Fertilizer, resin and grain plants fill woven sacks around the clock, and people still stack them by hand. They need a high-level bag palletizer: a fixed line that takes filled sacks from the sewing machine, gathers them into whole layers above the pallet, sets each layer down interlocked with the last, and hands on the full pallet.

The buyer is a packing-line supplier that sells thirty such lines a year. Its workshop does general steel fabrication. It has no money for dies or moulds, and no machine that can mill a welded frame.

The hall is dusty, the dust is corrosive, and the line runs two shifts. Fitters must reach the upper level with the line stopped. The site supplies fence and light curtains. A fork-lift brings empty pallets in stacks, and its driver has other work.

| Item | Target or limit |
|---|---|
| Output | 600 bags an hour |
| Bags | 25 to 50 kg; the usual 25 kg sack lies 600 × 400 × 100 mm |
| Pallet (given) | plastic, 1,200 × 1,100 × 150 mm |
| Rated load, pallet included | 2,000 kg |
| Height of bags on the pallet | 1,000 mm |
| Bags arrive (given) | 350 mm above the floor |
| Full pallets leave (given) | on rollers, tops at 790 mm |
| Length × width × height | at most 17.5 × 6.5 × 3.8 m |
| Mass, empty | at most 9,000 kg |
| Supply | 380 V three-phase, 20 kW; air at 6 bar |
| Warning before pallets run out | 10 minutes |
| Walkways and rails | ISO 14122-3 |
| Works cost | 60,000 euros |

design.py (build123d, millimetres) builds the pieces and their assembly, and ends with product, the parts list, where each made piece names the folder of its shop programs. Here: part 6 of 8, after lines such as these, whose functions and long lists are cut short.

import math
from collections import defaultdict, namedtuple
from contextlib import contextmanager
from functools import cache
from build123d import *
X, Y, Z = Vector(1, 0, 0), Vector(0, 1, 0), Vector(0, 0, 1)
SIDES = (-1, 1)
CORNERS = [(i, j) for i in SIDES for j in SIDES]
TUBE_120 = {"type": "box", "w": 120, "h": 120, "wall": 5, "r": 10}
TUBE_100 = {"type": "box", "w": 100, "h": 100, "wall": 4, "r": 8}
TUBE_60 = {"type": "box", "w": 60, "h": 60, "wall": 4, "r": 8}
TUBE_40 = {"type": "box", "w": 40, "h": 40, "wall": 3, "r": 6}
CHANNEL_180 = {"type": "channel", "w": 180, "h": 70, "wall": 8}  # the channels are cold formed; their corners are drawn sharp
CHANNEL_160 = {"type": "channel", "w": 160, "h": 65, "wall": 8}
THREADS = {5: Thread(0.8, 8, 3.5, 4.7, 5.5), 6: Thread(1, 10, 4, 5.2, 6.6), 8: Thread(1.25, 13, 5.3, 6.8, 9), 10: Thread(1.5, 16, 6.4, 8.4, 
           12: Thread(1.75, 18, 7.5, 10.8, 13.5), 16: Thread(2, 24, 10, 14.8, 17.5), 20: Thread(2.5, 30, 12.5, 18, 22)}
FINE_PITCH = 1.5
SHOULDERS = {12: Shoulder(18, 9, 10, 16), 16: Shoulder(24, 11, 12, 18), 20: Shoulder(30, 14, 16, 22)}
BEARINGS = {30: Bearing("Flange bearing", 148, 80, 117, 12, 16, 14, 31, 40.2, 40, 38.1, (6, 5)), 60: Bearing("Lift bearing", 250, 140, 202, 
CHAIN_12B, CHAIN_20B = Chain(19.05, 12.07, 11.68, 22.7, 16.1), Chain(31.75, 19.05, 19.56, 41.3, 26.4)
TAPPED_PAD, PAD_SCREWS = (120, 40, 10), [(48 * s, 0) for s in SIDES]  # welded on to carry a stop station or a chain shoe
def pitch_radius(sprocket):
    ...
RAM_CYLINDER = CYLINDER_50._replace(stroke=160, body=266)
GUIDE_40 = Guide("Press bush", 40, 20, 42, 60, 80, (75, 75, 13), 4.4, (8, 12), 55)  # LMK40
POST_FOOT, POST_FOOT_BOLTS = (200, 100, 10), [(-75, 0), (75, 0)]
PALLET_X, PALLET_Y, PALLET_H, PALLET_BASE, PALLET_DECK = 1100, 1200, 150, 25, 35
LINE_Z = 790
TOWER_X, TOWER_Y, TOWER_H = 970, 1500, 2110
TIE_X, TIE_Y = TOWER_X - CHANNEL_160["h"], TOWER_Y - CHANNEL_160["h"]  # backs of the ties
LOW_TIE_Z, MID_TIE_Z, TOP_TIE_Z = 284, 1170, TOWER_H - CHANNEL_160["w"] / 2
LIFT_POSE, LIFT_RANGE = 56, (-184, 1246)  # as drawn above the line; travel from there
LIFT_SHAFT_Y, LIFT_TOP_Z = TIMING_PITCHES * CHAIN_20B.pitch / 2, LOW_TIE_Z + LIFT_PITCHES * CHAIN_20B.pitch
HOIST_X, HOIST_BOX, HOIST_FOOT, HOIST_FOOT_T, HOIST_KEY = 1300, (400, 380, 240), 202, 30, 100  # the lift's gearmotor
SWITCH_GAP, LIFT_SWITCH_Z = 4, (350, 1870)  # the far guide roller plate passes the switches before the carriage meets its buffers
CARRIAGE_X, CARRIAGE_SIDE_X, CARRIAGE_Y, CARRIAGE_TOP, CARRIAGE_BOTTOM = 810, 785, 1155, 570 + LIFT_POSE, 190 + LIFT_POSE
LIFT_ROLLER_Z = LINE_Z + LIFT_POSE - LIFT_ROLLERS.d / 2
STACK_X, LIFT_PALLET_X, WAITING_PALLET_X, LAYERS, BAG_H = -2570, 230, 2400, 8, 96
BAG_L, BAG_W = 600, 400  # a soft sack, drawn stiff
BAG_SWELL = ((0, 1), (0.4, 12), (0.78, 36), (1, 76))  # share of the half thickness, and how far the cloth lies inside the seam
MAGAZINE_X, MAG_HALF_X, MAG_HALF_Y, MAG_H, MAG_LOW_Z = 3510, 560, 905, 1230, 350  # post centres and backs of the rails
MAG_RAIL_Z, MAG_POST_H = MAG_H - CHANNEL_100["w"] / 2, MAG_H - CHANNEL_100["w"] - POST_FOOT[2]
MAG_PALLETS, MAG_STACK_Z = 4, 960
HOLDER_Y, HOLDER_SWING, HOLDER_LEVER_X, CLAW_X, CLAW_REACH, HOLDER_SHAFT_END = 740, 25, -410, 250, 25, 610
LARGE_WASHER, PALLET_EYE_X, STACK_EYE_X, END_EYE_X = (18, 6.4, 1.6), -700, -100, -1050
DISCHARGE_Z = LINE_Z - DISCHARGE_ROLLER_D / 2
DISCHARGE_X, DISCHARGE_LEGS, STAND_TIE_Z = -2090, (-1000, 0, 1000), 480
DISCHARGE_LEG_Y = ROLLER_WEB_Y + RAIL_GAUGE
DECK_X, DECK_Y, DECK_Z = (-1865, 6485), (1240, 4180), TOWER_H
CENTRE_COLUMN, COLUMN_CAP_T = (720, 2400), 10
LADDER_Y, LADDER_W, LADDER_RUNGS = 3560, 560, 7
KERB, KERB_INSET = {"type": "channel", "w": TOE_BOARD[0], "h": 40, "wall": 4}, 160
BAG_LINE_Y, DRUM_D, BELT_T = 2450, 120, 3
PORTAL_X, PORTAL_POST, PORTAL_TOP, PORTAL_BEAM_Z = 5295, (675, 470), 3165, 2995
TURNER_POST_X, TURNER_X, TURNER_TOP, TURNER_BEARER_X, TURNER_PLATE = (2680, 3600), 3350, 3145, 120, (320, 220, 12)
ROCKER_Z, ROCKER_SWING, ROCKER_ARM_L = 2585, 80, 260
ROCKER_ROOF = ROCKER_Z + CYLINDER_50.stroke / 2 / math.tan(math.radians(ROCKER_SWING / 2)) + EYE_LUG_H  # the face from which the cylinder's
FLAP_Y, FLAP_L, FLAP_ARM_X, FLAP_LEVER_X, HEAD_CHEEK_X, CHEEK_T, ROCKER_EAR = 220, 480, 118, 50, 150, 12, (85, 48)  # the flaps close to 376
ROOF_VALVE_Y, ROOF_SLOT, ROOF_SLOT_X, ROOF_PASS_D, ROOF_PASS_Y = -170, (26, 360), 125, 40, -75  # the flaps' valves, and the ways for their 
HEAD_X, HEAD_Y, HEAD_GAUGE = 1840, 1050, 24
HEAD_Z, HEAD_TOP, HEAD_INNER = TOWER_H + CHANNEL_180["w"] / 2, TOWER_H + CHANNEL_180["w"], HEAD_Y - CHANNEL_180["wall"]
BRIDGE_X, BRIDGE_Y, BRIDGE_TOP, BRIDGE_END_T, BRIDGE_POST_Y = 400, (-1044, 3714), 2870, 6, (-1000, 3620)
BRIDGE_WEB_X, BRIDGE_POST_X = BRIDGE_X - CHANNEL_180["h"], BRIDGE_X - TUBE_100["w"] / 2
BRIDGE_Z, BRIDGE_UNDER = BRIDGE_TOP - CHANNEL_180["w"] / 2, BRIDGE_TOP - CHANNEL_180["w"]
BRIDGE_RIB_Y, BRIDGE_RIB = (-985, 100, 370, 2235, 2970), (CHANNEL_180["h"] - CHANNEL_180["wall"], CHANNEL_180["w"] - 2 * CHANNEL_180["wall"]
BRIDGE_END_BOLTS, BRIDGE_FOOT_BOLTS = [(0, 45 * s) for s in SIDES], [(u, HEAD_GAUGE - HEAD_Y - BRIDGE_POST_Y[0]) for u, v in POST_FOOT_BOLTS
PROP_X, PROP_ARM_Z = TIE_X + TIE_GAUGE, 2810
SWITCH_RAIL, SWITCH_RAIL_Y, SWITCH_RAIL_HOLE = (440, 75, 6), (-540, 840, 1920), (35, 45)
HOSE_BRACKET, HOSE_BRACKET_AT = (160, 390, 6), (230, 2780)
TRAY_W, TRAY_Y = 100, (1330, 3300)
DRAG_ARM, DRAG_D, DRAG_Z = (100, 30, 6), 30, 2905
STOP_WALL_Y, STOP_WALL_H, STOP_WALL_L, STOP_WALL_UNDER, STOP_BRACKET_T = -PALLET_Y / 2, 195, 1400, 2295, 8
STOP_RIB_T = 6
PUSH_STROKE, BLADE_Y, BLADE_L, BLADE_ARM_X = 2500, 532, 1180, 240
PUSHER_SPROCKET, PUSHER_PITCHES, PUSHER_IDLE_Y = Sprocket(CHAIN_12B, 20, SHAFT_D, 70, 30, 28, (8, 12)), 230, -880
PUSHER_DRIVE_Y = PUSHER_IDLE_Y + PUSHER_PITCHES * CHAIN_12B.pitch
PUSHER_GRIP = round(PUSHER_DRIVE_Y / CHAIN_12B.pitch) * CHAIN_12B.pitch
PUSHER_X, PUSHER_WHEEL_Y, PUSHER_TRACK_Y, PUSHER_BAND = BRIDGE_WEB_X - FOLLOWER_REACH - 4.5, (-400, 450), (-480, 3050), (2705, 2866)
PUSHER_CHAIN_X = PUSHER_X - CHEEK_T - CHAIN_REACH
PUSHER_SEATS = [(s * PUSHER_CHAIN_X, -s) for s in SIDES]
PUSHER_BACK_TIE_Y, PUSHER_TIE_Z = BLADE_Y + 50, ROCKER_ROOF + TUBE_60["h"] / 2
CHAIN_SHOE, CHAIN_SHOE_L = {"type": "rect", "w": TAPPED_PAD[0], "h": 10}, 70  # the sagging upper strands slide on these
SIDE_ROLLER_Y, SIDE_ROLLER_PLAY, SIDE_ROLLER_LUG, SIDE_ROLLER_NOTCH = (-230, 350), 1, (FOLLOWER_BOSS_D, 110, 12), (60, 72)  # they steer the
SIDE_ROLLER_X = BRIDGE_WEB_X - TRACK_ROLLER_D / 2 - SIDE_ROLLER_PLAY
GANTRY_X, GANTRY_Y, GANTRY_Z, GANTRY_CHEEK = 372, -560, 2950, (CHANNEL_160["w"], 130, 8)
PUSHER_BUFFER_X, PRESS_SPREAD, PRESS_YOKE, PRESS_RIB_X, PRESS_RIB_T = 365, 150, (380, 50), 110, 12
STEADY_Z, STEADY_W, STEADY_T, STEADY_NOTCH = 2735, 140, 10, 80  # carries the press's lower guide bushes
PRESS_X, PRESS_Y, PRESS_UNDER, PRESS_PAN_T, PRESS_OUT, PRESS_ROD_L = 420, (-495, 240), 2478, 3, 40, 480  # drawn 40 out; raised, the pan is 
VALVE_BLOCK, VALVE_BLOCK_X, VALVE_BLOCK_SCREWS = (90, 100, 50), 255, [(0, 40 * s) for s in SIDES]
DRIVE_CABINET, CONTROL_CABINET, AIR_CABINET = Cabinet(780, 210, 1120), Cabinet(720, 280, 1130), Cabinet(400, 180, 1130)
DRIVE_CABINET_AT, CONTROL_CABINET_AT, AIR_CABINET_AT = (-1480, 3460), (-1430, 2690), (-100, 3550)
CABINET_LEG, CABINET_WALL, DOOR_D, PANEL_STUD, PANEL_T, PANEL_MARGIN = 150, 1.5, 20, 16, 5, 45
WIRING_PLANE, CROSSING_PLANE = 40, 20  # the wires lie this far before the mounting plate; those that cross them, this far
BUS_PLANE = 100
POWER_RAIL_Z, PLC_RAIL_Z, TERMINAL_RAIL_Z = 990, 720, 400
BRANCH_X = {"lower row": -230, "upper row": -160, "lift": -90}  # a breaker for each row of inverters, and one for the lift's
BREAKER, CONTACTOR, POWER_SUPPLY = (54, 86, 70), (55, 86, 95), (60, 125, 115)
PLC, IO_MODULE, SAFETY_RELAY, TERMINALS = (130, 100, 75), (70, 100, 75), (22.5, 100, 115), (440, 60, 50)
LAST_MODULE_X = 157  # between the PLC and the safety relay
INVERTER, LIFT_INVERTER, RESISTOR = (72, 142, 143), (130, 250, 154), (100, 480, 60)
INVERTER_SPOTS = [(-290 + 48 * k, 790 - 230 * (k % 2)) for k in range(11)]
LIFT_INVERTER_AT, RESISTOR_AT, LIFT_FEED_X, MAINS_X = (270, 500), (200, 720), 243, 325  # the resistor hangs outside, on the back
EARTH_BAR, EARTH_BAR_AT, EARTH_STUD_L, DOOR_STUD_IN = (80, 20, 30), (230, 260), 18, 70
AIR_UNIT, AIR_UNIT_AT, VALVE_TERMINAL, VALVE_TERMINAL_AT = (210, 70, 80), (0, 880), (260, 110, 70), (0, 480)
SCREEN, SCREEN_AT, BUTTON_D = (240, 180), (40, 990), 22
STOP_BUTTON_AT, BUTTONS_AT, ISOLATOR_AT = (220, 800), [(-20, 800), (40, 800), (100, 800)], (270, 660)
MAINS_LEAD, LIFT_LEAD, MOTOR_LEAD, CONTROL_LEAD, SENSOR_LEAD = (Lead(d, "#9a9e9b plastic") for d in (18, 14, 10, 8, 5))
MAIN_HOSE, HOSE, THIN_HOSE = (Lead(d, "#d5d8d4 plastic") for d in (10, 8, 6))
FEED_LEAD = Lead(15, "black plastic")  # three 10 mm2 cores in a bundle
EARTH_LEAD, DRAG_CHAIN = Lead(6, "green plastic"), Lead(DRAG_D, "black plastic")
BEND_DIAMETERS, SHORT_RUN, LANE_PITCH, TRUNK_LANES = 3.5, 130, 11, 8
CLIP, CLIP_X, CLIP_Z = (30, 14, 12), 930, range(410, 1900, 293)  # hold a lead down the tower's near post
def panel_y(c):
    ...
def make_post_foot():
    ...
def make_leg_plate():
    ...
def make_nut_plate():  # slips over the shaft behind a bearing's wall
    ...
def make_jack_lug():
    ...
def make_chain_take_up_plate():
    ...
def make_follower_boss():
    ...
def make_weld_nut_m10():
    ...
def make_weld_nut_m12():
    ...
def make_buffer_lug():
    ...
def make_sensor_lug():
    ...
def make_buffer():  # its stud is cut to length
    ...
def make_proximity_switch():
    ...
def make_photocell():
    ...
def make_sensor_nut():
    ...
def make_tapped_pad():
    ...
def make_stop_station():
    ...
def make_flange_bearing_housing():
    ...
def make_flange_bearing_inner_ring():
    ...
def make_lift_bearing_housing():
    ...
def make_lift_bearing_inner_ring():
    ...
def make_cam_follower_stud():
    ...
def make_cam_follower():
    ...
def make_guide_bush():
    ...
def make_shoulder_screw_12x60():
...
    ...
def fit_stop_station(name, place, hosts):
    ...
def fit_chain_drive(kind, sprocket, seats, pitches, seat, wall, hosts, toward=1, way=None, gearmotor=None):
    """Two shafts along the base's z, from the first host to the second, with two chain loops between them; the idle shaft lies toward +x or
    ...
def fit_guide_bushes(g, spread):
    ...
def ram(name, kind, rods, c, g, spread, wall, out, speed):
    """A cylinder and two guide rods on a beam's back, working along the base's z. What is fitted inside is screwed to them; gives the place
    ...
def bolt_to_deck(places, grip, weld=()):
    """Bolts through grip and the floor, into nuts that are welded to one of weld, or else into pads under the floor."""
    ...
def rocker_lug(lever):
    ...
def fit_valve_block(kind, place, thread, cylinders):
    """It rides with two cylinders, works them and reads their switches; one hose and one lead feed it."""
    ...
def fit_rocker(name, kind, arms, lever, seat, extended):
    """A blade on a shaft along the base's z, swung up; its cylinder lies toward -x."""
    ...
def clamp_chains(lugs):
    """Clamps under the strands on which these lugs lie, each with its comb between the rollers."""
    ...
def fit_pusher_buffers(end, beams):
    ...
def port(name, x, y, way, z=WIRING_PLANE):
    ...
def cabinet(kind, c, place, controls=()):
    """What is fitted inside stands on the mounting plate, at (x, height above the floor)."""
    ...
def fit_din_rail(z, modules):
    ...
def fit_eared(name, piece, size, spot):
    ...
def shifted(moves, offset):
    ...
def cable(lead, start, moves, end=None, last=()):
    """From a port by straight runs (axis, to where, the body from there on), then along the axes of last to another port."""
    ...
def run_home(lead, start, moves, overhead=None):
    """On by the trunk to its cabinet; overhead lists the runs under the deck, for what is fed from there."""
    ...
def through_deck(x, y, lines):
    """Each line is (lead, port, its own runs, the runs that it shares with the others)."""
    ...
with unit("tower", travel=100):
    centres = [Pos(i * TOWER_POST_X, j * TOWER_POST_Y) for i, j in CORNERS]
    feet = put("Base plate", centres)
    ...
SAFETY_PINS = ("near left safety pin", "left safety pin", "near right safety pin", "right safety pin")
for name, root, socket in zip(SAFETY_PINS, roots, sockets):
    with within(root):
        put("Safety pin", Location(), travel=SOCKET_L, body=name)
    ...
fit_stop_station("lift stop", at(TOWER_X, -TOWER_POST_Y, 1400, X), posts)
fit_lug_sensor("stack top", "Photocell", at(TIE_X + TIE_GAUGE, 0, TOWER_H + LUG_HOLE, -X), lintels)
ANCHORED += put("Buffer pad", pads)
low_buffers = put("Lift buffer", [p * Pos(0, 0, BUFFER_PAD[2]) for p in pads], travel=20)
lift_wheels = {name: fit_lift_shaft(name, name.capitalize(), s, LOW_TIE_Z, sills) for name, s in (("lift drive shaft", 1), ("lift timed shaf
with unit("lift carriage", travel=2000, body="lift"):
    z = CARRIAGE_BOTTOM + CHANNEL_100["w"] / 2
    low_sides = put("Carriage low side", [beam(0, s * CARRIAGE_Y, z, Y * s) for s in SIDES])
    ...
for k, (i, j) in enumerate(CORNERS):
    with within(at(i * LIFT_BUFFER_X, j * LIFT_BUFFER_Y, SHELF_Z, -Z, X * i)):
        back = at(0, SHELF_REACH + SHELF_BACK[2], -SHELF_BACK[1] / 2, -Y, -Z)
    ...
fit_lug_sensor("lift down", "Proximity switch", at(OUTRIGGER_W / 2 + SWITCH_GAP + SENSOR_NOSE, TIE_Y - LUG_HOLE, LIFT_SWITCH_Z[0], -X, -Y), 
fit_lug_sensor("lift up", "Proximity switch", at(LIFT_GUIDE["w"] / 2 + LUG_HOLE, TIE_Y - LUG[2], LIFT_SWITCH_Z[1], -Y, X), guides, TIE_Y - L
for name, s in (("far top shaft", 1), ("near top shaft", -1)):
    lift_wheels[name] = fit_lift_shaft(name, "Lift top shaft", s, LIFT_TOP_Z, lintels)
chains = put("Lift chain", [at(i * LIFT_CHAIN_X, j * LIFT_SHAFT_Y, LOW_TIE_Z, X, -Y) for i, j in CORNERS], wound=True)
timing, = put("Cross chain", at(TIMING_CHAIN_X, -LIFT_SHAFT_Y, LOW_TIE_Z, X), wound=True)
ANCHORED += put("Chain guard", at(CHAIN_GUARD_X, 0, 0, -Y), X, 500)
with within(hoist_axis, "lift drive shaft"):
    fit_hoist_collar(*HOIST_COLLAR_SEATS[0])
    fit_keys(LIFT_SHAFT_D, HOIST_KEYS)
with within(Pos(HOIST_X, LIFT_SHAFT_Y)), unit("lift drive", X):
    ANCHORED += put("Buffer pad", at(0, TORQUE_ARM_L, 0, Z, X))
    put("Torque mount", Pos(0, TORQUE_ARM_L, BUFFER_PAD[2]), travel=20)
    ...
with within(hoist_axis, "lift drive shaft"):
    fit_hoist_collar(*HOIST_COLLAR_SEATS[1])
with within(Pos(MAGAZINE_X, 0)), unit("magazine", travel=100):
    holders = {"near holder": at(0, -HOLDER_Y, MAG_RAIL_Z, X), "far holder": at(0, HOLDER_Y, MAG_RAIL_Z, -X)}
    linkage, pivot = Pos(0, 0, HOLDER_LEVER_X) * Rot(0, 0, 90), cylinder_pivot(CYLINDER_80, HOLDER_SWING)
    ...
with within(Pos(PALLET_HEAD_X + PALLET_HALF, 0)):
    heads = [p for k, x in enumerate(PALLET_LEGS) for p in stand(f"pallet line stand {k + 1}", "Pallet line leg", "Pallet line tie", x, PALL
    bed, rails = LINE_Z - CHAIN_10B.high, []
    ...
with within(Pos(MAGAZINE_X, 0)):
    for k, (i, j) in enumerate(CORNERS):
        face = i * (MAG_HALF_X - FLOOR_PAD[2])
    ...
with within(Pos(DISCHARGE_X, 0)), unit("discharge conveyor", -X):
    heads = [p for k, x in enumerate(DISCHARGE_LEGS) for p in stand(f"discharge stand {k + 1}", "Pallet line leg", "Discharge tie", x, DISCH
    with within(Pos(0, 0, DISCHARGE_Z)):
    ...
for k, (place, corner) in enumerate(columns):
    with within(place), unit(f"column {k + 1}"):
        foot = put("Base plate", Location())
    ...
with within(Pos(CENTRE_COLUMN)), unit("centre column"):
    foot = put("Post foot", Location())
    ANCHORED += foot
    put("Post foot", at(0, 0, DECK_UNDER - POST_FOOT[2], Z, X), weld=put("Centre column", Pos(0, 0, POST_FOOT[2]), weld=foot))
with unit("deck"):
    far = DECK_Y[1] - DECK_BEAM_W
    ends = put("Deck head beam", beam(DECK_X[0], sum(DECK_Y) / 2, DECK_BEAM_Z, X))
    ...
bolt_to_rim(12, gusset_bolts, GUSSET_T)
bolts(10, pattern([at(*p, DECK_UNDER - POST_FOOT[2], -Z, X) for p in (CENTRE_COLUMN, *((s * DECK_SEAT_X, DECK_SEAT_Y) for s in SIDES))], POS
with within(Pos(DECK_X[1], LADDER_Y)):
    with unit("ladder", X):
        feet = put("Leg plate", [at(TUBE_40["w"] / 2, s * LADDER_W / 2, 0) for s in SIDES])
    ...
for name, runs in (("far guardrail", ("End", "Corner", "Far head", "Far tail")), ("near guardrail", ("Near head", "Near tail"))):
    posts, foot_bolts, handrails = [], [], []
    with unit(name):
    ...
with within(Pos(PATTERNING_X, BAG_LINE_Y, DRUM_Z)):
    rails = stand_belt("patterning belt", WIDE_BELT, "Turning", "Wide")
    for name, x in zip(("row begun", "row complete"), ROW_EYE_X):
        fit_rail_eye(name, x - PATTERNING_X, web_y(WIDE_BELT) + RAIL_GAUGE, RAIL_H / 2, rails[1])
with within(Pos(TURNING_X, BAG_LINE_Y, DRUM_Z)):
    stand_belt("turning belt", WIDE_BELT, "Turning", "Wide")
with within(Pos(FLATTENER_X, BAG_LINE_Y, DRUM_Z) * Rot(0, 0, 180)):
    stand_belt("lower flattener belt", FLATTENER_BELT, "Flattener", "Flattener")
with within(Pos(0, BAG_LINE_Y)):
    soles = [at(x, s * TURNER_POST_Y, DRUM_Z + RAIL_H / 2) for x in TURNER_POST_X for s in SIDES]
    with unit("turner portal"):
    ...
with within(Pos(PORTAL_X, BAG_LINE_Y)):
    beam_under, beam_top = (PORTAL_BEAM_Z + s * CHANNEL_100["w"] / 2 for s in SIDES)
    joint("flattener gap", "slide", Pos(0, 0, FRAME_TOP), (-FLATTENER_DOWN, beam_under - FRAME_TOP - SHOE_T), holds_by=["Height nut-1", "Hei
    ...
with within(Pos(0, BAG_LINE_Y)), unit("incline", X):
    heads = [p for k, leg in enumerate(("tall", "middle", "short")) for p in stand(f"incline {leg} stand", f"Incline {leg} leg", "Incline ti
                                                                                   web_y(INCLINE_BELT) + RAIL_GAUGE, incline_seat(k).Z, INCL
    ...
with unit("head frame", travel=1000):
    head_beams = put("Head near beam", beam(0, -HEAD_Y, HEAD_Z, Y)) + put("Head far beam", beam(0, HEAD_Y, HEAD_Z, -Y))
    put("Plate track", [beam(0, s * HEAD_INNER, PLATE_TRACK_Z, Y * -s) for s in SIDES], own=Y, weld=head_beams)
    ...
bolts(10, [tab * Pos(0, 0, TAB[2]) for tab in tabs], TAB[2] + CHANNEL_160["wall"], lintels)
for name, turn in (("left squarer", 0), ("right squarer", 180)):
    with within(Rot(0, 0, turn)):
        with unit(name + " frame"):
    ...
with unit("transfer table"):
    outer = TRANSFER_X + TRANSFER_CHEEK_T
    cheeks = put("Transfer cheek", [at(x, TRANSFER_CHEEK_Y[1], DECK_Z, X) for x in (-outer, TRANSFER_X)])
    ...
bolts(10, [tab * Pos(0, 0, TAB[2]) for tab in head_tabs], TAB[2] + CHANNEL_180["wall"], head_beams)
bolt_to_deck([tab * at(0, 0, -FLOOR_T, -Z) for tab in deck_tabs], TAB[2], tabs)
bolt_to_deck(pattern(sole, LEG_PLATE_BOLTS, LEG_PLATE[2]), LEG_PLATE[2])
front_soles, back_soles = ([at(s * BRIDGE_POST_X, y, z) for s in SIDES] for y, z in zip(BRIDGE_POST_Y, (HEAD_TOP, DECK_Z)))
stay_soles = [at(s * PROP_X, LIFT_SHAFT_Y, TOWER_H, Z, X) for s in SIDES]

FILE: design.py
with unit("bridge", travel=1000):
    feet = put("Bridge front foot", front_soles) + put("Post foot", back_soles + stay_soles)
    posts = put("Bridge front post", [p * Pos(0, 0, POST_FOOT[2]) for p in front_soles], weld=feet)
    brackets = put("Stop bracket", [at(s * BRIDGE_POST_X - STOP_BRACKET_T / 2, BRIDGE_POST_Y[0] + TUBE_100["h"] / 2, STOP_WALL_UNDER, X) for s in SIDES], weld=posts)
    with within(beam(0, STOP_WALL_Y, STOP_WALL_UNDER + STOP_WALL_H / 2, -Y)):
        wall = put("Stop wall", Location(), -Y, weld=brackets)
        put("Stop wall rib", [at(0, 0, s * (STOP_WALL_L / 2 - STOP_RIB_T), Z * s) for s in SIDES], own=Z, weld=wall)
        # A post's length of tube faces the wall, to centre a layer 1000 deep on the pallet
        put("Magazine post", Pos((TUBE_100["w"] - STOP_WALL_H) / 2, -TUBE_100["h"] / 2, -MAG_POST_H / 2), -Y, weld=wall)
    posts += put("Column cap", [Pos(s * BRIDGE_POST_X, BRIDGE_POST_Y[0], BRIDGE_UNDER - COLUMN_CAP_T) for s in SIDES], weld=posts)
    posts += put("Bridge back post", [p * Pos(0, 0, POST_FOOT[2]) for p in back_soles], weld=feet)
    beams = put("Bridge left beam", beam(-BRIDGE_WEB_X, 0, BRIDGE_Z, -X), weld=posts) + put("Bridge right beam", beam(BRIDGE_WEB_X, 0, BRIDGE_Z, X), weld=posts)
    put("Pusher track", [beam(s * BRIDGE_WEB_X, sum(PUSHER_TRACK_Y) / 2, BRIDGE_Z, X * -s) for s in SIDES], weld=beams)
    rib_x = BRIDGE_X - BRIDGE_RIB[0] / 2
    put("Bridge rib", [at(s * rib_x, y + s * BRIDGE_RIB[2] / 2, BRIDGE_Z, Y * -s) for y in BRIDGE_RIB_Y for s in SIDES], own=X, weld=beams)
    end_ribs = [at(s * rib_x, BRIDGE_Y[1], BRIDGE_Z, Y) for s in SIDES]
    put("Bridge end rib", [p * Pos(0, 0, -BRIDGE_RIB[2]) for p in end_ribs], Y, weld=beams)
    put("Bridge front plate", at(0, BRIDGE_Y[0], BRIDGE_Z, -Y), -Y, weld=beams)
    stays = put("Bridge stay post", [at(s * PROP_X, LIFT_SHAFT_Y, TOWER_H + POST_FOOT[2], Z, Y * s) for s in SIDES], weld=feet)
    put("Bridge stay arm", [at(s * (BRIDGE_WEB_X + CHANNEL_180["wall"]), LIFT_SHAFT_Y, PROP_ARM_Z, X * s) for s in SIDES], Y, weld=stays + beams)
    rails = [at(-BRIDGE_X, y, BRIDGE_TOP, X) for y in SWITCH_RAIL_Y]
    put("Switch rail", rails, weld=beams)
    put("Hose bracket", at(-BRIDGE_X - HOSE_BRACKET[2], *HOSE_BRACKET_AT, X), -X, weld=beams)
    put("Cable tray", at(BRIDGE_X + TRAY_W / 2, sum(TRAY_Y) / 2, BRIDGE_UNDER - 20, Y), X, weld=beams)
    front_buffer = fit_pusher_buffers(-1, beams)
    joint("pusher", "slide", at(0, 0, BRIDGE_Z, Y), (0, PUSH_STROKE))
    blade = at(0, BLADE_Y, ROCKER_Z, X)
    with unit("pusher carriage", Y, 4500, body="pusher"):
        plates = put("Pusher side plate", [at(x, 0, BRIDGE_Z, X) for x in (-PUSHER_X, PUSHER_X - CHEEK_T)])
        tie_y = (PUSHER_BACK_TIE_Y, (blade * rocker_lug(0)).position.Y)
        ties = put("Pusher tie", [at(0, y, PUSHER_TIE_Z, X) for y in tie_y], weld=plates)
        pads = [Pos(s * PUSHER_CHAIN_X, y, PUSHER_TIE_Z + TUBE_60["h"] / 2) for y in tie_y for s in SIDES]
        put("Tapped pad", pads, weld=ties)
        side_rollers = [at(s * SIDE_ROLLER_X, y, PUSHER_BAND[1], -Z) for y in SIDE_ROLLER_Y for s in SIDES]
        lugs = put("Side roller lug", [p * Pos(0, 0, -SIDE_ROLLER_LUG[2]) for p in side_rollers], weld=plates)
        put("Eye lug", blade * rocker_lug(0), -Z, weld=ties)
        places = [at(s * PUSHER_CHAIN_X, PUSHER_DRIVE_Y - PUSHER_GRIP, BRIDGE_Z - pitch_radius(PUSHER_SPROCKET) + CHAIN_12B.high / 2, Z, X * s) for s in SIDES]
        put("Chain lug", places, weld=plates)
        put("Press steady", Pos(0, GANTRY_Y, STEADY_Z), weld=plates)
        gantry = put("Gantry beam", at(0, GANTRY_Y, GANTRY_Z, X), weld=plates)
        strikers = put("Gantry cheek", [at(s * GANTRY_X, GANTRY_Y, GANTRY_Z, X * s) for s in SIDES], own=Z, weld=gantry)
        put("Drag arm", Pos(GANTRY_X + GANTRY_CHEEK[2] + DRAG_ARM[0] / 2, GANTRY_Y + (GANTRY_CHEEK[0] - DRAG_ARM[1]) / 2, DRAG_Z + DRAG_D / 2), X, weld=strikers)
        fit_followers("pusher", [at(s * PUSHER_X, y, BRIDGE_Z, X * s) for y in PUSHER_WHEEL_Y for s in SIDES], CHEEK_T, plates)
        fit_followers("pusher side", side_rollers, SIDE_ROLLER_LUG[2], lugs)
        put("Chain shoe", [p * at(0, 0, TAPPED_PAD[2] + CHAIN_SHOE["h"] / 2, Y) for p in pads])
        seats = pattern(pads, PAD_SCREWS, TAPPED_PAD[2] + CHAIN_SHOE["h"])
        put("Large washer", seats, travel=20)
        screws(6, [p * Pos(0, 0, LARGE_WASHER[2]) for p in seats], LARGE_WASHER[2] + CHAIN_SHOE["h"], TAPPED_PAD[2])
        fit_valve_block("Carriage", Pos(VALVE_BLOCK_X, GANTRY_Y, GANTRY_Z + CHANNEL_160["wall"]), CHANNEL_160["wall"], ("press", "blade"))
    with within(body="pusher"):
        with within(blade):
            fit_rocker("blade", "Blade", BLADE_ARM_X, 0, PUSHER_X, True)
        hung = at(0, GANTRY_Y, GANTRY_Z, -Z, -Y)
        with within(hung * Pos(0, 0, GANTRY_Z - STEADY_Z)):
            fit_guide_bushes(GUIDE_40, PRESS_SPREAD)
        with within(hung), ram("press", "Ram", "Press", RAM_CYLINDER, GUIDE_40, PRESS_SPREAD, CHANNEL_160["wall"], PRESS_OUT, 200) as yoke, within(hung.inverse()):
            z = PRESS_UNDER + PRESS_PAN_T + TUBE_40["h"] / 2
            pan = put("Press pan", Pos(0, sum(PRESS_Y) / 2, PRESS_UNDER))
            ends = put("Press end", [at(0, PRESS_Y[s > 0] - s * TUBE_40["w"] / 2, z, X) for s in SIDES], weld=pan)
            put("Press side", [at(s * (PRESS_X - TUBE_40["w"] / 2), sum(PRESS_Y) / 2, z, Y) for s in SIDES], weld=pan + ends)
            ribs = put("Press rib", [at(s * PRESS_RIB_X - PRESS_RIB_T / 2, PRESS_Y[0], z + TUBE_40["h"] / 2, X) for s in SIDES], weld=ends)
            put("Press yoke", hung * yoke, weld=ribs)
    with within(at(0, PUSHER_DRIVE_Y, BRIDGE_Z, X)):
        motor, wheels, chains = fit_chain_drive("Pusher", PUSHER_SPROCKET, PUSHER_SEATS, PUSHER_PITCHES, BRIDGE_WEB_X + CHANNEL_180["wall"], CHANNEL_180["wall"], beams, -1, Y)
    with within(body="pusher"):
        combs = clamp_chains(places)
    stop("pusher", PUSH_STROKE, strikers[1], fit_pusher_buffers(1, beams))
    put("Bridge back plate", at(0, BRIDGE_Y[1], BRIDGE_Z, Y))
    screws(10, pattern(end_ribs, BRIDGE_END_BOLTS, BRIDGE_END_T), BRIDGE_END_T, BRIDGE_RIB[2])
    for name, rail in zip(("pusher forward", "pusher midway", "pusher home"), rails):
        fit_sensor(name, "Proximity switch", rail * Pos(*SWITCH_RAIL_HOLE, SWITCH_RAIL[2]), SWITCH_RAIL[2], BRIDGE_X - SWITCH_RAIL[2] - GANTRY_X - GANTRY_CHEEK[2] - SWITCH_GAP)
    stop("pusher", 0, strikers[1], front_buffer)
    for wheel, comb, chain in zip(wheels, combs, chains):
        chained("pusher drive shaft", "pusher", [wheel, comb], chain, ratio=math.degrees(1 / pitch_radius(PUSHER_SPROCKET)))
    drive("pusher", motor, 1100, 2200, 800, brake=True)
bolts(10, pattern(front_soles, BRIDGE_FOOT_BOLTS, POST_FOOT[2]), POST_FOOT[2] + CHANNEL_180["wall"], head_beams)
bolts(10, pattern(stay_soles, POST_FOOT_BOLTS, POST_FOOT[2]), POST_FOOT[2] + CHANNEL_160["wall"], lintels)
bolt_to_deck(pattern(back_soles, POST_FOOT_BOLTS, POST_FOOT[2]), POST_FOOT[2])
fit_stop_station("pusher stop", at(BRIDGE_POST_X, BRIDGE_POST_Y[1] + TUBE_100["h"] / 2, 2560, Y), posts)

# ---------------------------------------------------------------- Cabinets

MOTORS = ("incline belt", "lower flattener belt", "upper flattener belt", "turning belt", "turner", "patterning belt", "pusher drive shaft", "plate drive shaft",
          "pallet drive shaft", "lift rollers", "discharge rollers")
CYLINDERS = ("separator", "near holder", "far holder", "left squarer", "right squarer")
SIGNALS = ("lift down", "lift up", *SAFETY_PINS, "magazine low", "pallet waiting", "pallet centred", "stack out", "stack at end", "turner index", "turner home", "bag arriving", "bag counter",
           "row begun", "row complete", "plates shut", "plates open", "junction box", "stack top", "pusher forward", "pusher midway", "pusher home", *(name + " switches" for name in CYLINDERS),
           "lift stop", "magazine stop", "infeed stop", "flattener stop", "pusher stop", "gate", "turner valves", "carriage valves", "valve plug", "power supply bottom", "second contactor bottom", "inverter bus", "gate top")
AIR_LINES = (*(f"{name} {end}" for name in CYLINDERS for end in ("out", "in")), "turner air", "carriage air")

with cabinet("Drive", DRIVE_CABINET, Pos(DRIVE_CABINET_AT) * Rot(0, 0, -90), [("main switch", "Main switch", ISOLATOR_AT)]):
    fit_din_rail(POWER_RAIL_Z, [*((f"{name} breaker", "Branch breaker", BREAKER, x) for name, x in BRANCH_X.items()),
                                ("second contactor", "Contactor", CONTACTOR, -20), ("first contactor", "Contactor", CONTACTOR, 50),
                                ("breaker", "Circuit breaker", BREAKER, 120), ("power supply", "Power supply", POWER_SUPPLY, 200)])
    for name, spot in zip(MOTORS, INVERTER_SPOTS):
        fit_eared(name + " inverter", "Inverter", INVERTER, spot)
    fit_eared("lift inverter", "Lift inverter", LIFT_INVERTER, LIFT_INVERTER_AT)
    fit_eared("earth", "Earth bar", EARTH_BAR, EARTH_BAR_AT)
    for name, s in zip(("door", "body"), SIDES):
        port(name + " earth", EARTH_BAR_AT[0] + s * EARTH_BAR[0] / 2, EARTH_BAR_AT[1], X * s, CROSSING_PLANE)
    port("door stud", DOOR_STUD_IN - DRIVE_CABINET.w / 2, EARTH_BAR_AT[1], -Z, panel_y(DRIVE_CABINET) + DOOR_D - EARTH_STUD_L)
    port("body stud", DRIVE_CABINET.w / 2 - EARTH_STUD_L, EARTH_BAR_AT[1], -X, CROSSING_PLANE)
    for name, s in zip(("frame", "supply"), SIDES):
        port(name + " earth", EARTH_BAR_AT[0], EARTH_BAR_AT[1] + s * EARTH_BAR[1] / 2, Y * s, CROSSING_PLANE)
    port("inverter bus", INVERTER_SPOTS[9][0] + 20, INVERTER_SPOTS[9][1] - INVERTER[1] / 2, -Y)
    for name, u in (("brake chopper", -25), ("lift encoder inverter bottom", 25)):
        port(name, LIFT_INVERTER_AT[0] + u, LIFT_INVERTER_AT[1] - LIFT_INVERTER[1] / 2, -Y)
    for name, (x, z) in zip(MOTORS, INVERTER_SPOTS):
        for side, s in zip(("left", "right"), SIDES):
            port(f"{name} bus {side}", x + s * INVERTER[0] / 2, z, X * s, BUS_PLANE)
    port("lift bus", LIFT_INVERTER_AT[0] + 50, LIFT_INVERTER_AT[1] + LIFT_INVERTER[1] / 2, Y, BUS_PLANE)
    port("lift branch", BRANCH_X["lift"], POWER_RAIL_Z - BREAKER[1] / 2, -Y, CROSSING_PLANE)
    port("lift feed", LIFT_FEED_X, LIFT_INVERTER_AT[1] + LIFT_INVERTER[1] / 2, Y, CROSSING_PLANE)
    for name, s in zip(("earth core", "mains in"), SIDES):  # the earth core passes the switch on an unswitched terminal
        port(name, ISOLATOR_AT[0] + s * BUTTON_D / 2, ISOLATOR_AT[1], X * s, panel_y(DRIVE_CABINET) - 12)
    port("mains entry", MAINS_X, CABINET_LEG, Y)
buttons = [(f"button {k + 1}", "Push button", spot) for k, spot in enumerate(BUTTONS_AT)]
with cabinet("Control", CONTROL_CABINET, Pos(CONTROL_CABINET_AT) * Rot(0, 0, -90), [("screen", "Touch screen", SCREEN_AT), ("stop button", "Stop button", STOP_BUTTON_AT), *buttons]):
    fit_din_rail(PLC_RAIL_Z, [("more inputs", "IO module", IO_MODULE, -180), ("inputs", "IO module", IO_MODULE, -90),
                              ("PLC", "PLC", PLC, BUTTONS_AT[1][0]), ("last inputs", "IO module", IO_MODULE, LAST_MODULE_X), ("safety relay", "Safety relay", SAFETY_RELAY, STOP_BUTTON_AT[0])])
    fit_din_rail(TERMINAL_RAIL_Z, [("terminals", "Terminal strip", TERMINALS, -40)])
    port("last inputs terminal", LAST_MODULE_X, TERMINAL_RAIL_Z + TERMINALS[1] / 2, Y)
    for k, name in enumerate(SIGNALS):
        port(name + " terminal", 10 * k - 250, TERMINAL_RAIL_Z - TERMINALS[1] / 2, -Y)
    for name, piece, (x, z) in buttons:
        port(name + " input", x, PLC_RAIL_Z + PLC[1] / 2, Y, WIRING_PLANE + 15)
with cabinet("Air", AIR_CABINET, Pos(AIR_CABINET_AT)):
    fit_eared("air unit", "Air service unit", AIR_UNIT, AIR_UNIT_AT)
    fit_eared("valve terminal", "Valve terminal", VALVE_TERMINAL, VALVE_TERMINAL_AT)
    for k, name in enumerate(AIR_LINES):
        port(name + " valve", 15 * (k - len(AIR_LINES) // 2), VALVE_TERMINAL_AT[1] - VALVE_TERMINAL[1] / 2, -Y)
    port("valve plug", 8 - VALVE_TERMINAL[0] / 2, VALVE_TERMINAL_AT[1] - VALVE_TERMINAL[1] / 2, -Y)

# ---------------------------------------------------------------- Cables and hoses

run_home(LIFT_LEAD, "lift", [(Y, 1860), (X, HOIST_X + 180)])
run_home(CONTROL_LEAD, "lift encoder", [(Y, 2200)])
hanging_loop = [(Z, CARRIAGE_TOP + 10), (Y, 1350), (Z, 210), (X, 480, "frame"), (Z, 1290), (Y, TOWER_Y + 20)]
run_home(MOTOR_LEAD, "lift rollers", [(X, 280), *hanging_loop])
run_home(SENSOR_LEAD, "pallet centred", [(Y, 815), (Z, LIFT_ROLLER_Z - 40), (X, 280 + LANE_PITCH), *shifted(hanging_loop, (X + Y) * LANE_PITCH)])
run_home(MOTOR_LEAD, "pallet drive shaft", [(X, 1560)])
run_home(MOTOR_LEAD, "discharge rollers", [(X, -1220)])
run_home(SENSOR_LEAD, "lift down", [(X, 180), (Y, TIE_Y - 4)])
run_home(SENSOR_LEAD, "lift up", [(Y, TOWER_Y + 70)], [])
run_home(SENSOR_LEAD, "magazine low", [(Y, 850), (Z, MAG_H + 40), (Y, 985), (Z, MAG_RAIL_Z), (X, MAGAZINE_X - MAG_HALF_X + 70)])
run_home(SENSOR_LEAD, "pallet waiting", [(Y, 710)])
run_home(SENSOR_LEAD, "stack out", [(Y, 815)])
run_home(SENSOR_LEAD, "stack at end", [(Y, 815), (Z, DISCHARGE_Z - 40), (Y, DISCHARGE_LEG_Y), (X, DISCHARGE_X + STACK_EYE_X - LANE_PITCH), (Y, 815)])
under_lift = [(Z, 6), (Y, TOWER_Y + 200)]  # the near side's leads cross on the floor inside the tower
for name, (i, j) in zip(SAFETY_PINS, CORNERS):
    run_home(SENSOR_LEAD, name, [(Z, MID_TIE_Z + 100), (Y, j * (TOWER_Y + 15)), (X, i * 800), *([(Z, 195), (X, i * 575), *under_lift] if j < 0 else [])])
run_home(CONTROL_LEAD, "junction box", [(Z, TOWER_H + 35), (X, TOWER_X + 50), (Y, -TOWER_Y - CLIP[2] / 2 + 1), (X, CLIP_X), (Z, 190), (X, 590), *under_lift])
run_home(CONTROL_LEAD, "lift stop", [(Z, 175), (Y, -TOWER_Y - 25), (X, 605), *under_lift])
run_home(CONTROL_LEAD, "magazine stop", [])
run_home(CONTROL_LEAD, "infeed stop", [])
run_home(SENSOR_LEAD, "gate", [(X, DECK_X[1] + 120), (Y, LADDER_Y - LADDER_W / 2 - 30), (X, DECK_X[1] + 45)], [(X, 6200)])
for k, end in enumerate(CYLINDER_LINES):
    step, lead = k * LANE_PITCH, SENSOR_LEAD if end == "switches" else HOSE
    run_home(MAIN_HOSE if lead is HOSE else lead, f"separator {end}", [(X, MAGAZINE_X + 130 + step), (Y, 120)])
    run_home(lead, f"near holder {end}", [(X, MAGAZINE_X - 290 + step), (Z, 600, "frame"), (Y, -760)])
    run_home(lead, f"far holder {end}", [(X, MAGAZINE_X + 290 - step), (Z, 600, "frame"), (Y, 760)])
    for s, side in zip(SIDES, ("left", "right")):
        run_home(lead, f"{side} squarer {end}", [(Y, s * (step - 122)), (X, s * (990 - step)), (Z, HEAD_TOP + 28), (Y, HEAD_Y + 40), (Z, HEAD_Z - step), (X, s * (1200 + step))], [])
run_home(MOTOR_LEAD, "plate drive shaft", [(X, -1150), (Y, -HEAD_Y - 7), (Z, HEAD_TOP + 3), (X, HEAD_X + 30), (Y, HEAD_Y + 70)], [])
run_home(SENSOR_LEAD, "plates shut", [(Y, HEAD_Y + 50), (Z, HEAD_Z - 30), (X, -1300)], [])
run_home(SENSOR_LEAD, "plates open", [(Y, HEAD_Y + 50)], [])
run_home(SENSOR_LEAD, "stack top", [(X, TOWER_X + 50), (Z, TOP_TIE_Z + 50), (X, TOWER_X + 5), (Y, HEAD_Y), (X, 1100)], [])
run_home(MOTOR_LEAD, "incline belt", [], [(X, 6300)])

through_deck(-480, round(PORTS["patterning belt"][1].position.Y), [(MOTOR_LEAD, "patterning belt", [], [(X, -480)]),
                                                                   *((SENSOR_LEAD, name, [(Y, y), (Z, DECK_Z + 60)], [(X, -480), (Y, 3294)]) for name, y in (("row begun", 3180), ("row complete", 3165)))])
for name, x in (("turning belt", 2100), ("lower flattener belt", 6250)):
    through_deck(x, round(PORTS[name][1].position.Y), [(MOTOR_LEAD, name, [], [(X, x)])])
through_deck(4780, 3044, [(MOTOR_LEAD, "upper flattener belt", [(X, 4580), (Z, 2900)], [(X, 4780, "frame")])])
through_deck(PORTAL_X + PORTAL_POST[0], 3044, [(CONTROL_LEAD, "flattener stop", [(Z, DECK_Z + 120)], [(Y, 3044)])])
through_deck(2680, 3190, [(MOTOR_LEAD, "turner", [(X, 2880), (Z, TURNER_TOP + 8)], [(X, 2680), (Y, 3190)]),
                          *((SENSOR_LEAD, name, [(X, x)], [(Y, 3190), (X, 2680)]) for name, x in (("turner index", 2750), ("turner home", 2735))), (SENSOR_LEAD, "bag counter", [], [(Y, 3190), (X, 2680)])])
through_deck(3600, 3190, [*((lead, f"turner {feed}", [(Z, ROCKER_ROOF + 125), (Y, BAG_LINE_Y + ROOF_PASS_Y + 4 * s), (X, TURNER_X + 3.5 * s), (Z, ROCKER_ROOF - 40), (Y, BAG_LINE_Y), (Z, 3410)],
                             [(X, 3480, "frame"), (Z, TURNER_TOP + 30), (Y, 3190), (X, 3600)]) for s, lead, feed in ((-1, SENSOR_LEAD, "valves"), (1, HOSE, "air"))),
                          (SENSOR_LEAD, "bag arriving", [], [(Y, 3190), (X, 3600)])])
for s, side in zip(SIDES, ("near", "far")):
    for k, end in enumerate(CYLINDER_LINES):
        rise = [(X, TURNER_X + s * ROOF_SLOT_X), (Z, ROCKER_ROOF + 90 + 7 * k, "turner")]
        cable(SENSOR_LEAD if end == "switches" else THIN_HOSE, f"{side} flap {end}", rise, f"{side} flap {end} valve", (Y, X, Z))
through_deck(500, 3620, [(MOTOR_LEAD, "pusher drive shaft", [(Y, 3960), (Z, 2620)], [(Y, 3620), (X, 500)]), (CONTROL_LEAD, "pusher stop", [(Z, DECK_Z + 120)], [(X, 500), (Y, 3620)])])
through_deck(-500, 3620, [(SENSOR_LEAD, f"pusher {where}", [(X, -480)], [(Z, BRIDGE_UNDER + 25), (X, -422), (Y, 3620), (X, -500)]) for where in ("forward", "midway", "home")])

rolling_loop = [(Z, DRAG_Z), (Y, 1900, "frame"), (Z, BRIDGE_UNDER)]
with within(body="pusher"):
    port("drag chain", BRIDGE_X + TRAY_W / 2, GANTRY_Y + GANTRY_CHEEK[0] / 2 - DRAG_ARM[1] / 2, Y, DRAG_Z)
cable(DRAG_CHAIN, "drag chain", [*rolling_loop, (Y, TRAY_Y[0])])
through_deck(1120, 1620, [(lead, start, [(Z, 3060), (X, BRIDGE_X + (TRAY_W + s * LANE_PITCH) / 2), *rolling_loop], [(Y, 1170), (X, 1020), (Z, DECK_Z + KERB["w"] + 30), (Y, 1620), (X, 1120)])
                          for s, lead, start in ((-1, MOTOR_LEAD, "carriage valves"), (1, MAIN_HOSE, "carriage air"))])
for k, end in enumerate(CYLINDER_LINES):
    lead, over = SENSOR_LEAD if end == "switches" else THIN_HOSE, [(Y, GANTRY_Y + 100 + k * LANE_PITCH, "pusher"), (Z, 3040 + k * LANE_PITCH)]
    cable(lead, f"press {end}", [(X, 85), *over], f"press {end} valve", (X, Y, Z))
    cable(lead, f"blade {end}", [(X, 130), (Z, 2700 - k * LANE_PITCH), *over], f"blade {end} valve", (X, Y, Z))
run_home(SENSOR_LEAD, "gate top", [(X, DECK_X[1] + 120), (Y, LADDER_Y - LADDER_W / 2 - 30 - LANE_PITCH), (X, DECK_X[1] + 45)], [(X, 6200)])

# Inside and between the cabinets
cable(MAINS_LEAD, "mains in", [(Y, PORTS["mains entry"][1].position.Y), (Z, 290), (X, PORTS["mains entry"][1].position.X), (Z, 95), (X, -1180), (Y, DECK_Y[1])])
cable(FEED_LEAD, "main switch", [(X, DRIVE_CABINET_AT[0] + 85), (Z, 1090)], "breaker top", (Y, X, Z))
for start, end in (("breaker left", "first contactor right"), ("first contactor left", "second contactor right"), ("second contactor left", "lift breaker right"),
                   ("lift breaker left", "upper row breaker right"), ("upper row breaker left", "lower row breaker right")):
    cable(FEED_LEAD, start, [], end, (Y,))
for start, end in (("breaker right", "power supply left"), *((a + " inverter right", b + " inverter left") for a, b in zip(MOTORS, MOTORS[2:]))):
    cable(LIFT_LEAD, start, [], end, (Y,))
cable(LIFT_LEAD, "lift branch", [(Z, 902)], "lift feed", (Y, Z))
cable(LIFT_LEAD, "upper row breaker bottom", [(Z, 904)], MOTORS[0] + " inverter top", (Y, Z))
cable(LIFT_LEAD, "lower row breaker left", [(Y, DRIVE_CABINET_AT[1] + 350)], MOTORS[1] + " inverter left", (Z, Y))
frame_stud = at(DECK_X[0] + TUBE_120["w"], DECK_Y[1] - TUBE_120["h"] / 2, 60, X)
weld_on("Earth stud", frame_stud, ["Deck column-4"])
PORTS["frame stud"] = "frame", frame_stud * Pos(0, 0, EARTH_STUD_L)
for start, end in (("body earth", "body stud"), ("door earth", "door stud")):
    cable(EARTH_LEAD, start, [], end, (Y, X))
cable(EARTH_LEAD, "supply earth", [(Z, EARTH_BAR_AT[1] + 65)], "earth core", (X, Z, Y))
cable(EARTH_LEAD, "frame earth", [(Z, frame_stud.position.Z), (X, DRIVE_CABINET_AT[0] + 80)], "frame stud", (Y, X))
cable(SENSOR_LEAD, "fan", [(X, DRIVE_CABINET_AT[0] + 25), (Z, 1108)], "power supply top", (Y, X, Z))
cable(MOTOR_LEAD, "resistor bottom", [(Z, 120)], "brake chopper", (Y, X, Z))
for a, b in zip(MOTORS, MOTORS[2:]):
    cable(SENSOR_LEAD, a + " bus right", [], b + " bus left", (Y,))
cable(SENSOR_LEAD, MOTORS[1] + " bus left", [(Y, DRIVE_CABINET_AT[1] + 360)], MOTORS[0] + " bus left", (Z, Y))
cable(SENSOR_LEAD, MOTORS[-1] + " bus right", [], "lift bus", (Y, Z))
for k, name in enumerate(("power supply bottom", "second contactor bottom")):
    cable(CONTROL_LEAD, name, [(Z, 895), (X, DRIVE_CABINET_AT[0] + 15), (Z, 260), (X, PORTS[name][1].position.X), (Z, 110 + k * LANE_PITCH), (X, -1110)], name + " terminal", (Y, X, Z))
cable(CONTROL_LEAD, "inverter bus", [(Z, 132), (X, -1110)], "inverter bus terminal", (Y, X, Z))
cable(CONTROL_LEAD, "valve plug", [(Z, 90)], "valve plug terminal", (Y, X, Z))
cable(CONTROL_LEAD, "inputs right", [], "PLC left", (Y,))
cable(CONTROL_LEAD, "more inputs right", [], "inputs left", (Y,))

cable(CONTROL_LEAD, "PLC right", [], "last inputs left", (Y,))
cable(CONTROL_LEAD, "last inputs bottom", [], "last inputs terminal", (Z,))
cable(LIFT_LEAD, "more inputs left", [(Y, CONTROL_CABINET_AT[1] + 320)], "terminals left", (Z, Y))
cable(CONTROL_LEAD, "PLC bottom", [(Z, 550)], "terminals top", (Y, Z))
cable(CONTROL_LEAD, "safety relay bottom", [], "terminals right", (Z, Y))
for start, end in (("screen", "PLC top"), ("stop button", "safety relay top"), *((name, name + " input") for name, piece, spot in buttons)):
    cable(SENSOR_LEAD, start, [], end, (X, Z))
cable(MAIN_HOSE, "air unit left", [(X, AIR_CABINET_AT[0] - 165), (Z, 640)], "valve terminal top", (X, Z))
cable(MAIN_HOSE, "air unit right", [(X, AIR_CABINET_AT[0] + 144), (Z, 10), (Y, DECK_Y[1])])

# ---------------------------------------------------------------- Pallets and bags

waiting, = put("Pallet", Pos(WAITING_PALLET_X, 0, LINE_Z), -X, 150)
JOINS += [[waiting, chain, "rests"] for chain in pallet_chains]

joint("lift pallet", "slide", at(LIFT_PALLET_X, 0, LINE_Z + LIFT_POSE, -X), (0, LIFT_PALLET_X), loose=True, on="lift")
put("Pallet", Pos(LIFT_PALLET_X, 0, LINE_Z + LIFT_POSE), -X, 1500, body="lift pallet")

joint("spare pallets", "slide", Pos(MAGAZINE_X, 0, MAG_STACK_Z), (0, 400), loose=True, after=dict.fromkeys(holders, HOLDER_SWING))
spares += [put("Pallet", Pos(MAGAZINE_X, 0, MAG_STACK_Z + k * PALLET_H), travel=1600, body="spare pallets")[0] for k in range(1, MAG_PALLETS)]
JOINS += [[upper, lower, "rests"] for lower, upper in zip(spares, spares[1:])]

joint("full pallet", "slide", at(STACK_X, 0, LINE_Z, -X), (0, 200), loose=True)
with within(Pos(STACK_X, 0, LINE_Z), "full pallet"):
    below = [(put("Pallet", Location())[0], 0, 0, PALLET_X, PALLET_Y)]
    for k in range(LAYERS):
        s = SIDES[(LAYERS - k) % 2]
        spots = [(90, i * BAG_W, -s * BAG_W / 2, BAG_W, BAG_L) for i in (-1, 0, 1)]
        spots += [(0, i * BAG_L / 2, s * BAG_L / 2, BAG_L, BAG_W) for i in SIDES]
        flat = 2 * BAG_SWELL[-1][1]
        layer = [(put("Bag", Pos(x, y, PALLET_H + k * BAG_H) * Rot(0, 0, turn))[0], x, y, w - flat, h - flat) for turn, x, y, w, h in spots]
        JOINS += [[a[0], b[0], "rests"] for a in layer for b in below if all(abs(a[i] - b[i]) < (a[i + 2] + b[i + 2]) / 2 - 30 for i in (1, 2))]
        below = layer


# What sits behind a flange is brought in sideways first: the side move, and the copies that need it
DETOURS = [
    (Z * 100, {"Plate gearmotor": [1], "Plate gearmotor output": [1], "Bolt M8x20": [5, 6, 7, 8]}),
    (Y * 100, {"Weld nut M10": [13, 21, 22, *range(43, 57), 58, 105, 106], "Set screw M10x10": [12, 16], "Nut M20": [20], "Bolt M10x40": [9, 10, 13, 14, 17, 18], "Nut M10": [*range(1, 13), 35, 36, 39, 40], "Bolt M10x25": [24, 36, 73, 74, 77, 78, 81, 82], "Buffer": [1, 3, 5, 7], "Bolt M6x30": [3, 4], "Ram cylinder": [3], "Ram piston rod": [3]}),
    (-Y * 100, {"Weld nut M10": [20, *range(24, 42), 133, 134], "Key 6x45": [1], "Bolt M10x40": [16, 21, 23], "Bolt M10x25": [75, 76, 79, 80], "Buffer": [2, 4, 6, 8], "Bolt M6x30": [1, 2]}),
    (X * 100, {"Nut M10": [25, 26], "Bolt M10x25": [83, 84], "Bolt M10x40": [71, 81, 82, 83, 84], "Bridge stay arm": [2]}),
    (-X * 100, {"Set screw M6x5": [5, 8]}),
    (Y * 200, {"Bolt M8x20": [13, 14, 15, 16], "Bolt M10x25": [*range(55, 63)]}),
    (X * 200, {"Nut plate": [3], "Bolt M10x25": [20, 22, 32, 34]}),
    (-X * 200, {"Bolt M10x25": [44, 46, 48]}),
    (-Y * 75, {"Nut plate": [16]}),
    ((X + Y) * 100, {"Nut M12": [19, 34, 36], "Bolt M8x20": [25, 26, 27, 28]}),
    ((Y - X) * 100, {"Bolt M10x16": [5, 6, 7, 8], "Flange bolt M12x40": [15, 16, 21, 22], "Nut M10": [31, 32], "Bolt M10x40": [*range(27, 57)], "Bolt M8x20": [21, 22, 23, 24]}),
    ((X - Y) * 100, {"Flange bolt M12x40": [13, 14], "Nut M12": [32, 37, 39]}),
    ((-X - Y) * 100, {"Weld nut M10": [23]}),
    ((Y + Z) * 100, {"Flattener shoe": [1, 3], "Bolt M8x20": [17, 18, 19, 20]}),
    ((Z - Y) * 100, {"Flattener shoe": [2, 4], "Bolt M10x40": [*range(57, 71), 72]}),
    ((Y - Z) * 100, {"Bolt M10x25": [*range(25, 31)]}),
    ((X + Y) * 200, {"Nut M12": [17, 18, 20, 33, 35]}),
    ((Y - X) * 200, {"Nut M12": [21, 22, 23, 24]}),
    ((X - Y) * 200, {"Nut M12": [29, 30, 31, 38, 40]}),
    ((-X - Y) * 200, {"Nut M12": [25, 26, 27, 28]}),
    ((Y - X) * 75, {"Nut plate": [15]}),
    ((-X - Y) * 75, {"Nut plate": [14]}),
    (Z * 200 - X * 50, {"Set screw M8x12": [15]}),
    (X * 400 - Y * 70 - Z * 140, {"Bolt M10x25": [71, 72]}),
]


def with_detours(steps):
    side_moves = {f"{piece}-{n}": tuple(direction(move)) for move, pieces in DETOURS for piece, numbers in pieces.items() for n in numbers}
    for step in steps:
        if "group" in step:
            yield {**step, "steps": list(with_detours(step["steps"]))}
        for move in dict.fromkeys(map(side_moves.get, step.get("put", ()))):
            names = [name for name in step["put"] if side_moves.get(name) == move]
            yield {"put": names, "path": [[step["travel"] * v for v in step["from"]], list(move)]} if move else {**step, "put": names}


def copies(piece, shape):
    SHAPES[piece] = shape
    return [place * shape for place in PLACES[piece]]


@cache
def extent(name):
    return (WHERE[name] * SHAPES[name.rpartition("-")[0]]).bounding_box(optimal=False)


def meet(a, b):
    shared = sorted(min(a1, b1) - max(a0, b0) for a0, a1, b0, b1 in zip(extent(a).min, extent(a).max, extent(b).min, extent(b).max))
    return shared[0] > -0.3 and shared[1] > 2


def made(folder, material, finish):
    return {"folder": folder, "material": material, "finish": finish}


def bought(name, material, finish, grams, threads=None, **more):
    return {"bought": name, "material": material, "finish": finish, "grams": grams, **({"threads": threads} if threads else {}), **more}


def male(d, z0, z1, pitch=None):
    return [{"male": True, "d": d, "pitch": pitch or THREADS[d].pitch, "from": [0, 0, z0], "to": [0, 0, z1]}]


def tapped(d, z0, z1, points=((0, 0),), pitch=None):
    return [{"male": False, "d": d, "pitch": pitch or THREADS[d].pitch, "from": [x, y, z0], "to": [x, y, z1]} for x, y in points]


def side_tapped(d, outer, inner, z):
    return [{"male": False, "d": d, "pitch": THREADS[d].pitch, "from": [outer / 2, 0, z], "to": [inner / 2, 0, z]}]


def ring_thread(d):
    b = BEARINGS[d]
    return side_tapped(b.grub[0], b.rim, d, (b.hub + b.high) / 2)


def rod_thread(c):
    return male(c.thread, c.body + c.neck, c.body + c.neck + c.threaded, FINE_PITCH)


def hub_thread(sprocket):
    return side_tapped(sprocket.screw[0], sprocket.hub, sprocket.bore, sprocket.long - sprocket.screw[0])


def bought_shoulder_screw(d, length, grams):
    s = SHOULDERS[d]
    return bought(f"shoulder screw {d} x {length}, M{s.thread}, head to ISO 7379", "steel", "blackened steel", grams, male(s.thread, -length, -length - s.threaded))


if __name__ == "__main__":
    assembly = Compound(children=[
        *copies("Post foot", make_post_foot()),  # Post foot
        *copies("Leg plate", make_leg_plate()),  # Leg plate
        *copies("Nut plate", make_nut_plate()),  # Nut plate
        *copies("Jack lug", make_jack_lug()),  # Jack lug
        *copies("Chain take-up plate", make_chain_take_up_plate()),  # Chain take-up plate
        *copies("Follower boss", make_follower_boss()),  # Follower boss
        *copies("Weld nut M10", make_weld_nut_m10()),  # Weld nut M10
        *copies("Weld nut M12", make_weld_nut_m12()),  # Weld nut M12
        *copies("Buffer lug", make_buffer_lug()),  # Buffer lug
        *copies("Sensor lug", make_sensor_lug()),  # Sensor lug
        *copies("Buffer", make_buffer()),  # Buffer
        *copies("Proximity switch", make_proximity_switch()),  # Proximity switch
        *copies("Photocell", make_photocell()),  # Photocell
        *copies("Sensor nut", make_sensor_nut()),  # Sensor nut
        *copies("Tapped pad", make_tapped_pad()),  # Tapped pad
        *copies("Stop station", make_stop_station()),  # Stop station
        *copies("Flange bearing housing", make_flange_bearing_housing()),  # Flange bearing housing
        *copies("Flange bearing inner ring", make_flange_bearing_inner_ring()),  # Flange bearing inner ring
        *copies("Lift bearing housing", make_lift_bearing_housing()),  # Lift bearing housing
        *copies("Lift bearing inner ring", make_lift_bearing_inner_ring()),  # Lift bearing inner ring
        *copies("Cam follower stud", make_cam_follower_stud()),  # Cam follower stud
        *copies("Cam follower", make_cam_follower()),  # Cam follower
        *copies("Guide bush", make_guide_bush()),  # Guide bush
        *copies("Shoulder screw 12x60", make_shoulder_screw_12x60()),  # Shoulder screw 12x60
        *copies("Shoulder screw 16x32", make_shoulder_screw_16x32()),  # Shoulder screw 16x32
        *copies("Shoulder screw 16x90", make_shoulder_screw_16x90()),  # Shoulder screw 16x90
        *copies("Shoulder screw 20x40", make_shoulder_screw_20x40()),  # Shoulder screw 20x40
        *copies("Base plate", make_base_plate()),  # Base plate
        *copies("Pedestal", make_pedestal()),  # Pedestal
        *copies("Pedestal rib", make_pedestal_rib()),  # Pedestal rib
        *copies("Pedestal cap", make_pedestal_cap()),  # Pedestal cap
        *copies("Tower post", make_tower_post()),  # Tower post
        *copies("Tower face tie", make_tower_face_tie()),  # Tower face tie
        *copies("Tower back tie", make_tower_back_tie()),  # Tower back tie
        *copies("Tower sill", make_tower_sill()),  # Tower sill
        *copies("Tower lintel", make_tower_lintel()),  # Tower lintel
        *copies("Exit lintel", make_exit_lintel()),  # Exit lintel
        *copies("Exit header", make_exit_header()),  # Exit header
        *copies("Bearing packer", make_bearing_packer()),  # Bearing packer
        *copies("Tower top tie", make_tower_top_tie()),  # Tower top tie
        *copies("Lift guide", make_lift_guide()),  # Lift guide
        *copies("Buffer pad", make_buffer_pad()),  # Buffer pad
        *copies("Buffer shelf", make_buffer_shelf()),  # Buffer shelf
        *copies("Shelf back", make_shelf_back()),  # Shelf back
        *copies("Shelf rib", make_shelf_rib()),  # Shelf rib
        *copies("Lift buffer", make_lift_buffer()),  # Lift buffer
        *copies("Safety socket", make_safety_socket()),  # Safety socket
        *copies("Safety pin", make_safety_pin()),  # Safety pin
        *copies("Star knob", make_star_knob()),  # Star knob
        *copies("Lift top shaft", make_lift_top_shaft()),  # Lift top shaft
        *copies("Lift timed shaft", make_lift_timed_shaft()),  # Lift timed shaft
        *copies("Lift drive shaft", make_lift_drive_shaft()),  # Lift drive shaft
        *copies("Lift sprocket", make_lift_sprocket()),  # Lift sprocket
        *copies("Cross sprocket", make_cross_sprocket()),  # Cross sprocket
        *copies("Lift chain", make_lift_chain()),  # Lift chain
        *copies("Cross chain", make_cross_chain()),  # Cross chain
        *copies("Lift gearmotor", make_lift_gearmotor()),  # Lift gearmotor
        *copies("Lift gearmotor output", make_lift_gearmotor_output()),  # Lift gearmotor output
        *copies("Chain guard", make_chain_guard()),  # Chain guard
        *copies("Torque arm", make_torque_arm()),  # Torque arm
        *copies("Torque mount", make_torque_mount()),  # Torque mount
        *copies("Hoist collar", make_hoist_collar()),  # Hoist collar
        *copies("Carriage side", make_carriage_side()),  # Carriage side
        *copies("Carriage end", make_carriage_end()),  # Carriage end
        *copies("Carriage low side", make_carriage_low_side()),  # Carriage low side
        *copies("Carriage low end", make_carriage_low_end()),  # Carriage low end
        *copies("Carriage strut", make_carriage_strut()),  # Carriage strut
        *copies("Carriage bearer", make_carriage_bearer()),  # Carriage bearer
        *copies("Chain hanger", make_chain_hanger()),  # Chain hanger
        *copies("Hanger block", make_hanger_block()),  # Hanger block
        *copies("Chain anchor", make_chain_anchor()),  # Chain anchor
        *copies("Anchor stud", make_anchor_stud()),  # Anchor stud
        *copies("Outrigger", make_outrigger()),  # Outrigger
        *copies("Guide roller plate", make_guide_roller_plate()),  # Guide roller plate
        *copies("Face roller lug", make_face_roller_lug()),  # Face roller lug
        *copies("Bolting tab", make_bolting_tab()),  # Bolting tab
        *copies("Lift rail", make_lift_rail()),  # Lift rail
        *copies("Lift side guide", make_lift_side_guide()),  # Lift side guide
        *copies("Lift chain cover", make_lift_chain_cover()),  # Lift chain cover
        *copies("Lift motor plate", make_lift_motor_plate()),  # Lift motor plate
        *copies("Lift roller", make_lift_roller()),  # Lift roller
        *copies("Lift driven roller", make_lift_driven_roller()),  # Lift driven roller
        *copies("Lift roller axle", make_lift_roller_axle()),  # Lift roller axle
        *copies("Lift link chain", make_lift_link_chain()),  # Lift link chain
        *copies("Lift motor chain", make_lift_motor_chain()),  # Lift motor chain
        *copies("Lift motor sprocket", make_lift_motor_sprocket()),  # Lift motor sprocket
        *copies("Lift roller gearmotor", make_lift_roller_gearmotor()),  # Lift roller gearmotor
        *copies("Lift roller gearmotor output", make_lift_roller_gearmotor_output()),  # Lift roller gearmotor output
        *copies("Pallet", make_pallet()),  # Pallet
        *copies("Discharge tie", make_discharge_tie()),  # Discharge tie
        *copies("Discharge rail", make_discharge_rail()),  # Discharge rail
        *copies("Discharge chain cover", make_discharge_chain_cover()),  # Discharge chain cover
        *copies("Discharge motor plate", make_discharge_motor_plate()),  # Discharge motor plate
        *copies("Discharge roller", make_discharge_roller()),  # Discharge roller
        *copies("Discharge driven roller", make_discharge_driven_roller()),  # Discharge driven roller
        *copies("Discharge roller axle", make_discharge_roller_axle()),  # Discharge roller axle
        *copies("Discharge link chain", make_discharge_link_chain()),  # Discharge link chain
        *copies("Discharge motor chain", make_discharge_motor_chain()),  # Discharge motor chain
        *copies("Discharge motor sprocket", make_discharge_motor_sprocket()),  # Discharge motor sprocket
        *copies("Discharge roller gearmotor", make_discharge_roller_gearmotor()),  # Discharge roller gearmotor
        *copies("Discharge roller gearmotor output", make_discharge_roller_gearmotor_output()),  # Discharge roller gearmotor output
        *copies("Bag", make_bag()),  # Bag
        *copies("Magazine post", make_magazine_post()),  # Magazine post
        *copies("Magazine low side rail", make_magazine_low_side_rail()),  # Magazine low side rail
        *copies("Magazine low cross rail", make_magazine_low_cross_rail()),  # Magazine low cross rail
        *copies("Magazine side rail", make_magazine_side_rail()),  # Magazine side rail
        *copies("Magazine cross rail", make_magazine_cross_rail()),  # Magazine cross rail
        *copies("Front flare", make_front_flare()),  # Front flare
        *copies("Back flare", make_back_flare()),  # Back flare
        *copies("Magazine upright", make_magazine_upright()),  # Magazine upright
        *copies("Magazine mullion", make_magazine_mullion()),  # Magazine mullion
        *copies("Magazine top bar", make_magazine_top_bar()),  # Magazine top bar
        *copies("Magazine middle bar", make_magazine_middle_bar()),  # Magazine middle bar
        *copies("Magazine back bar", make_magazine_back_bar()),  # Magazine back bar
        *copies("Magazine side bar", make_magazine_side_bar()),  # Magazine side bar
        *copies("Stack guide", make_stack_guide()),  # Stack guide
        *copies("Holder shaft", make_holder_shaft()),  # Holder shaft
        *copies("Holder hub", make_holder_hub()),  # Holder hub
        *copies("Holder claw", make_holder_claw()),  # Holder claw
        *copies("Holder lever", make_holder_lever()),  # Holder lever
        *copies("Holder shelf", make_holder_shelf()),  # Holder shelf
        *copies("Holder lug", make_holder_lug()),  # Holder lug
        *copies("Eye lug", make_eye_lug()),  # Eye lug
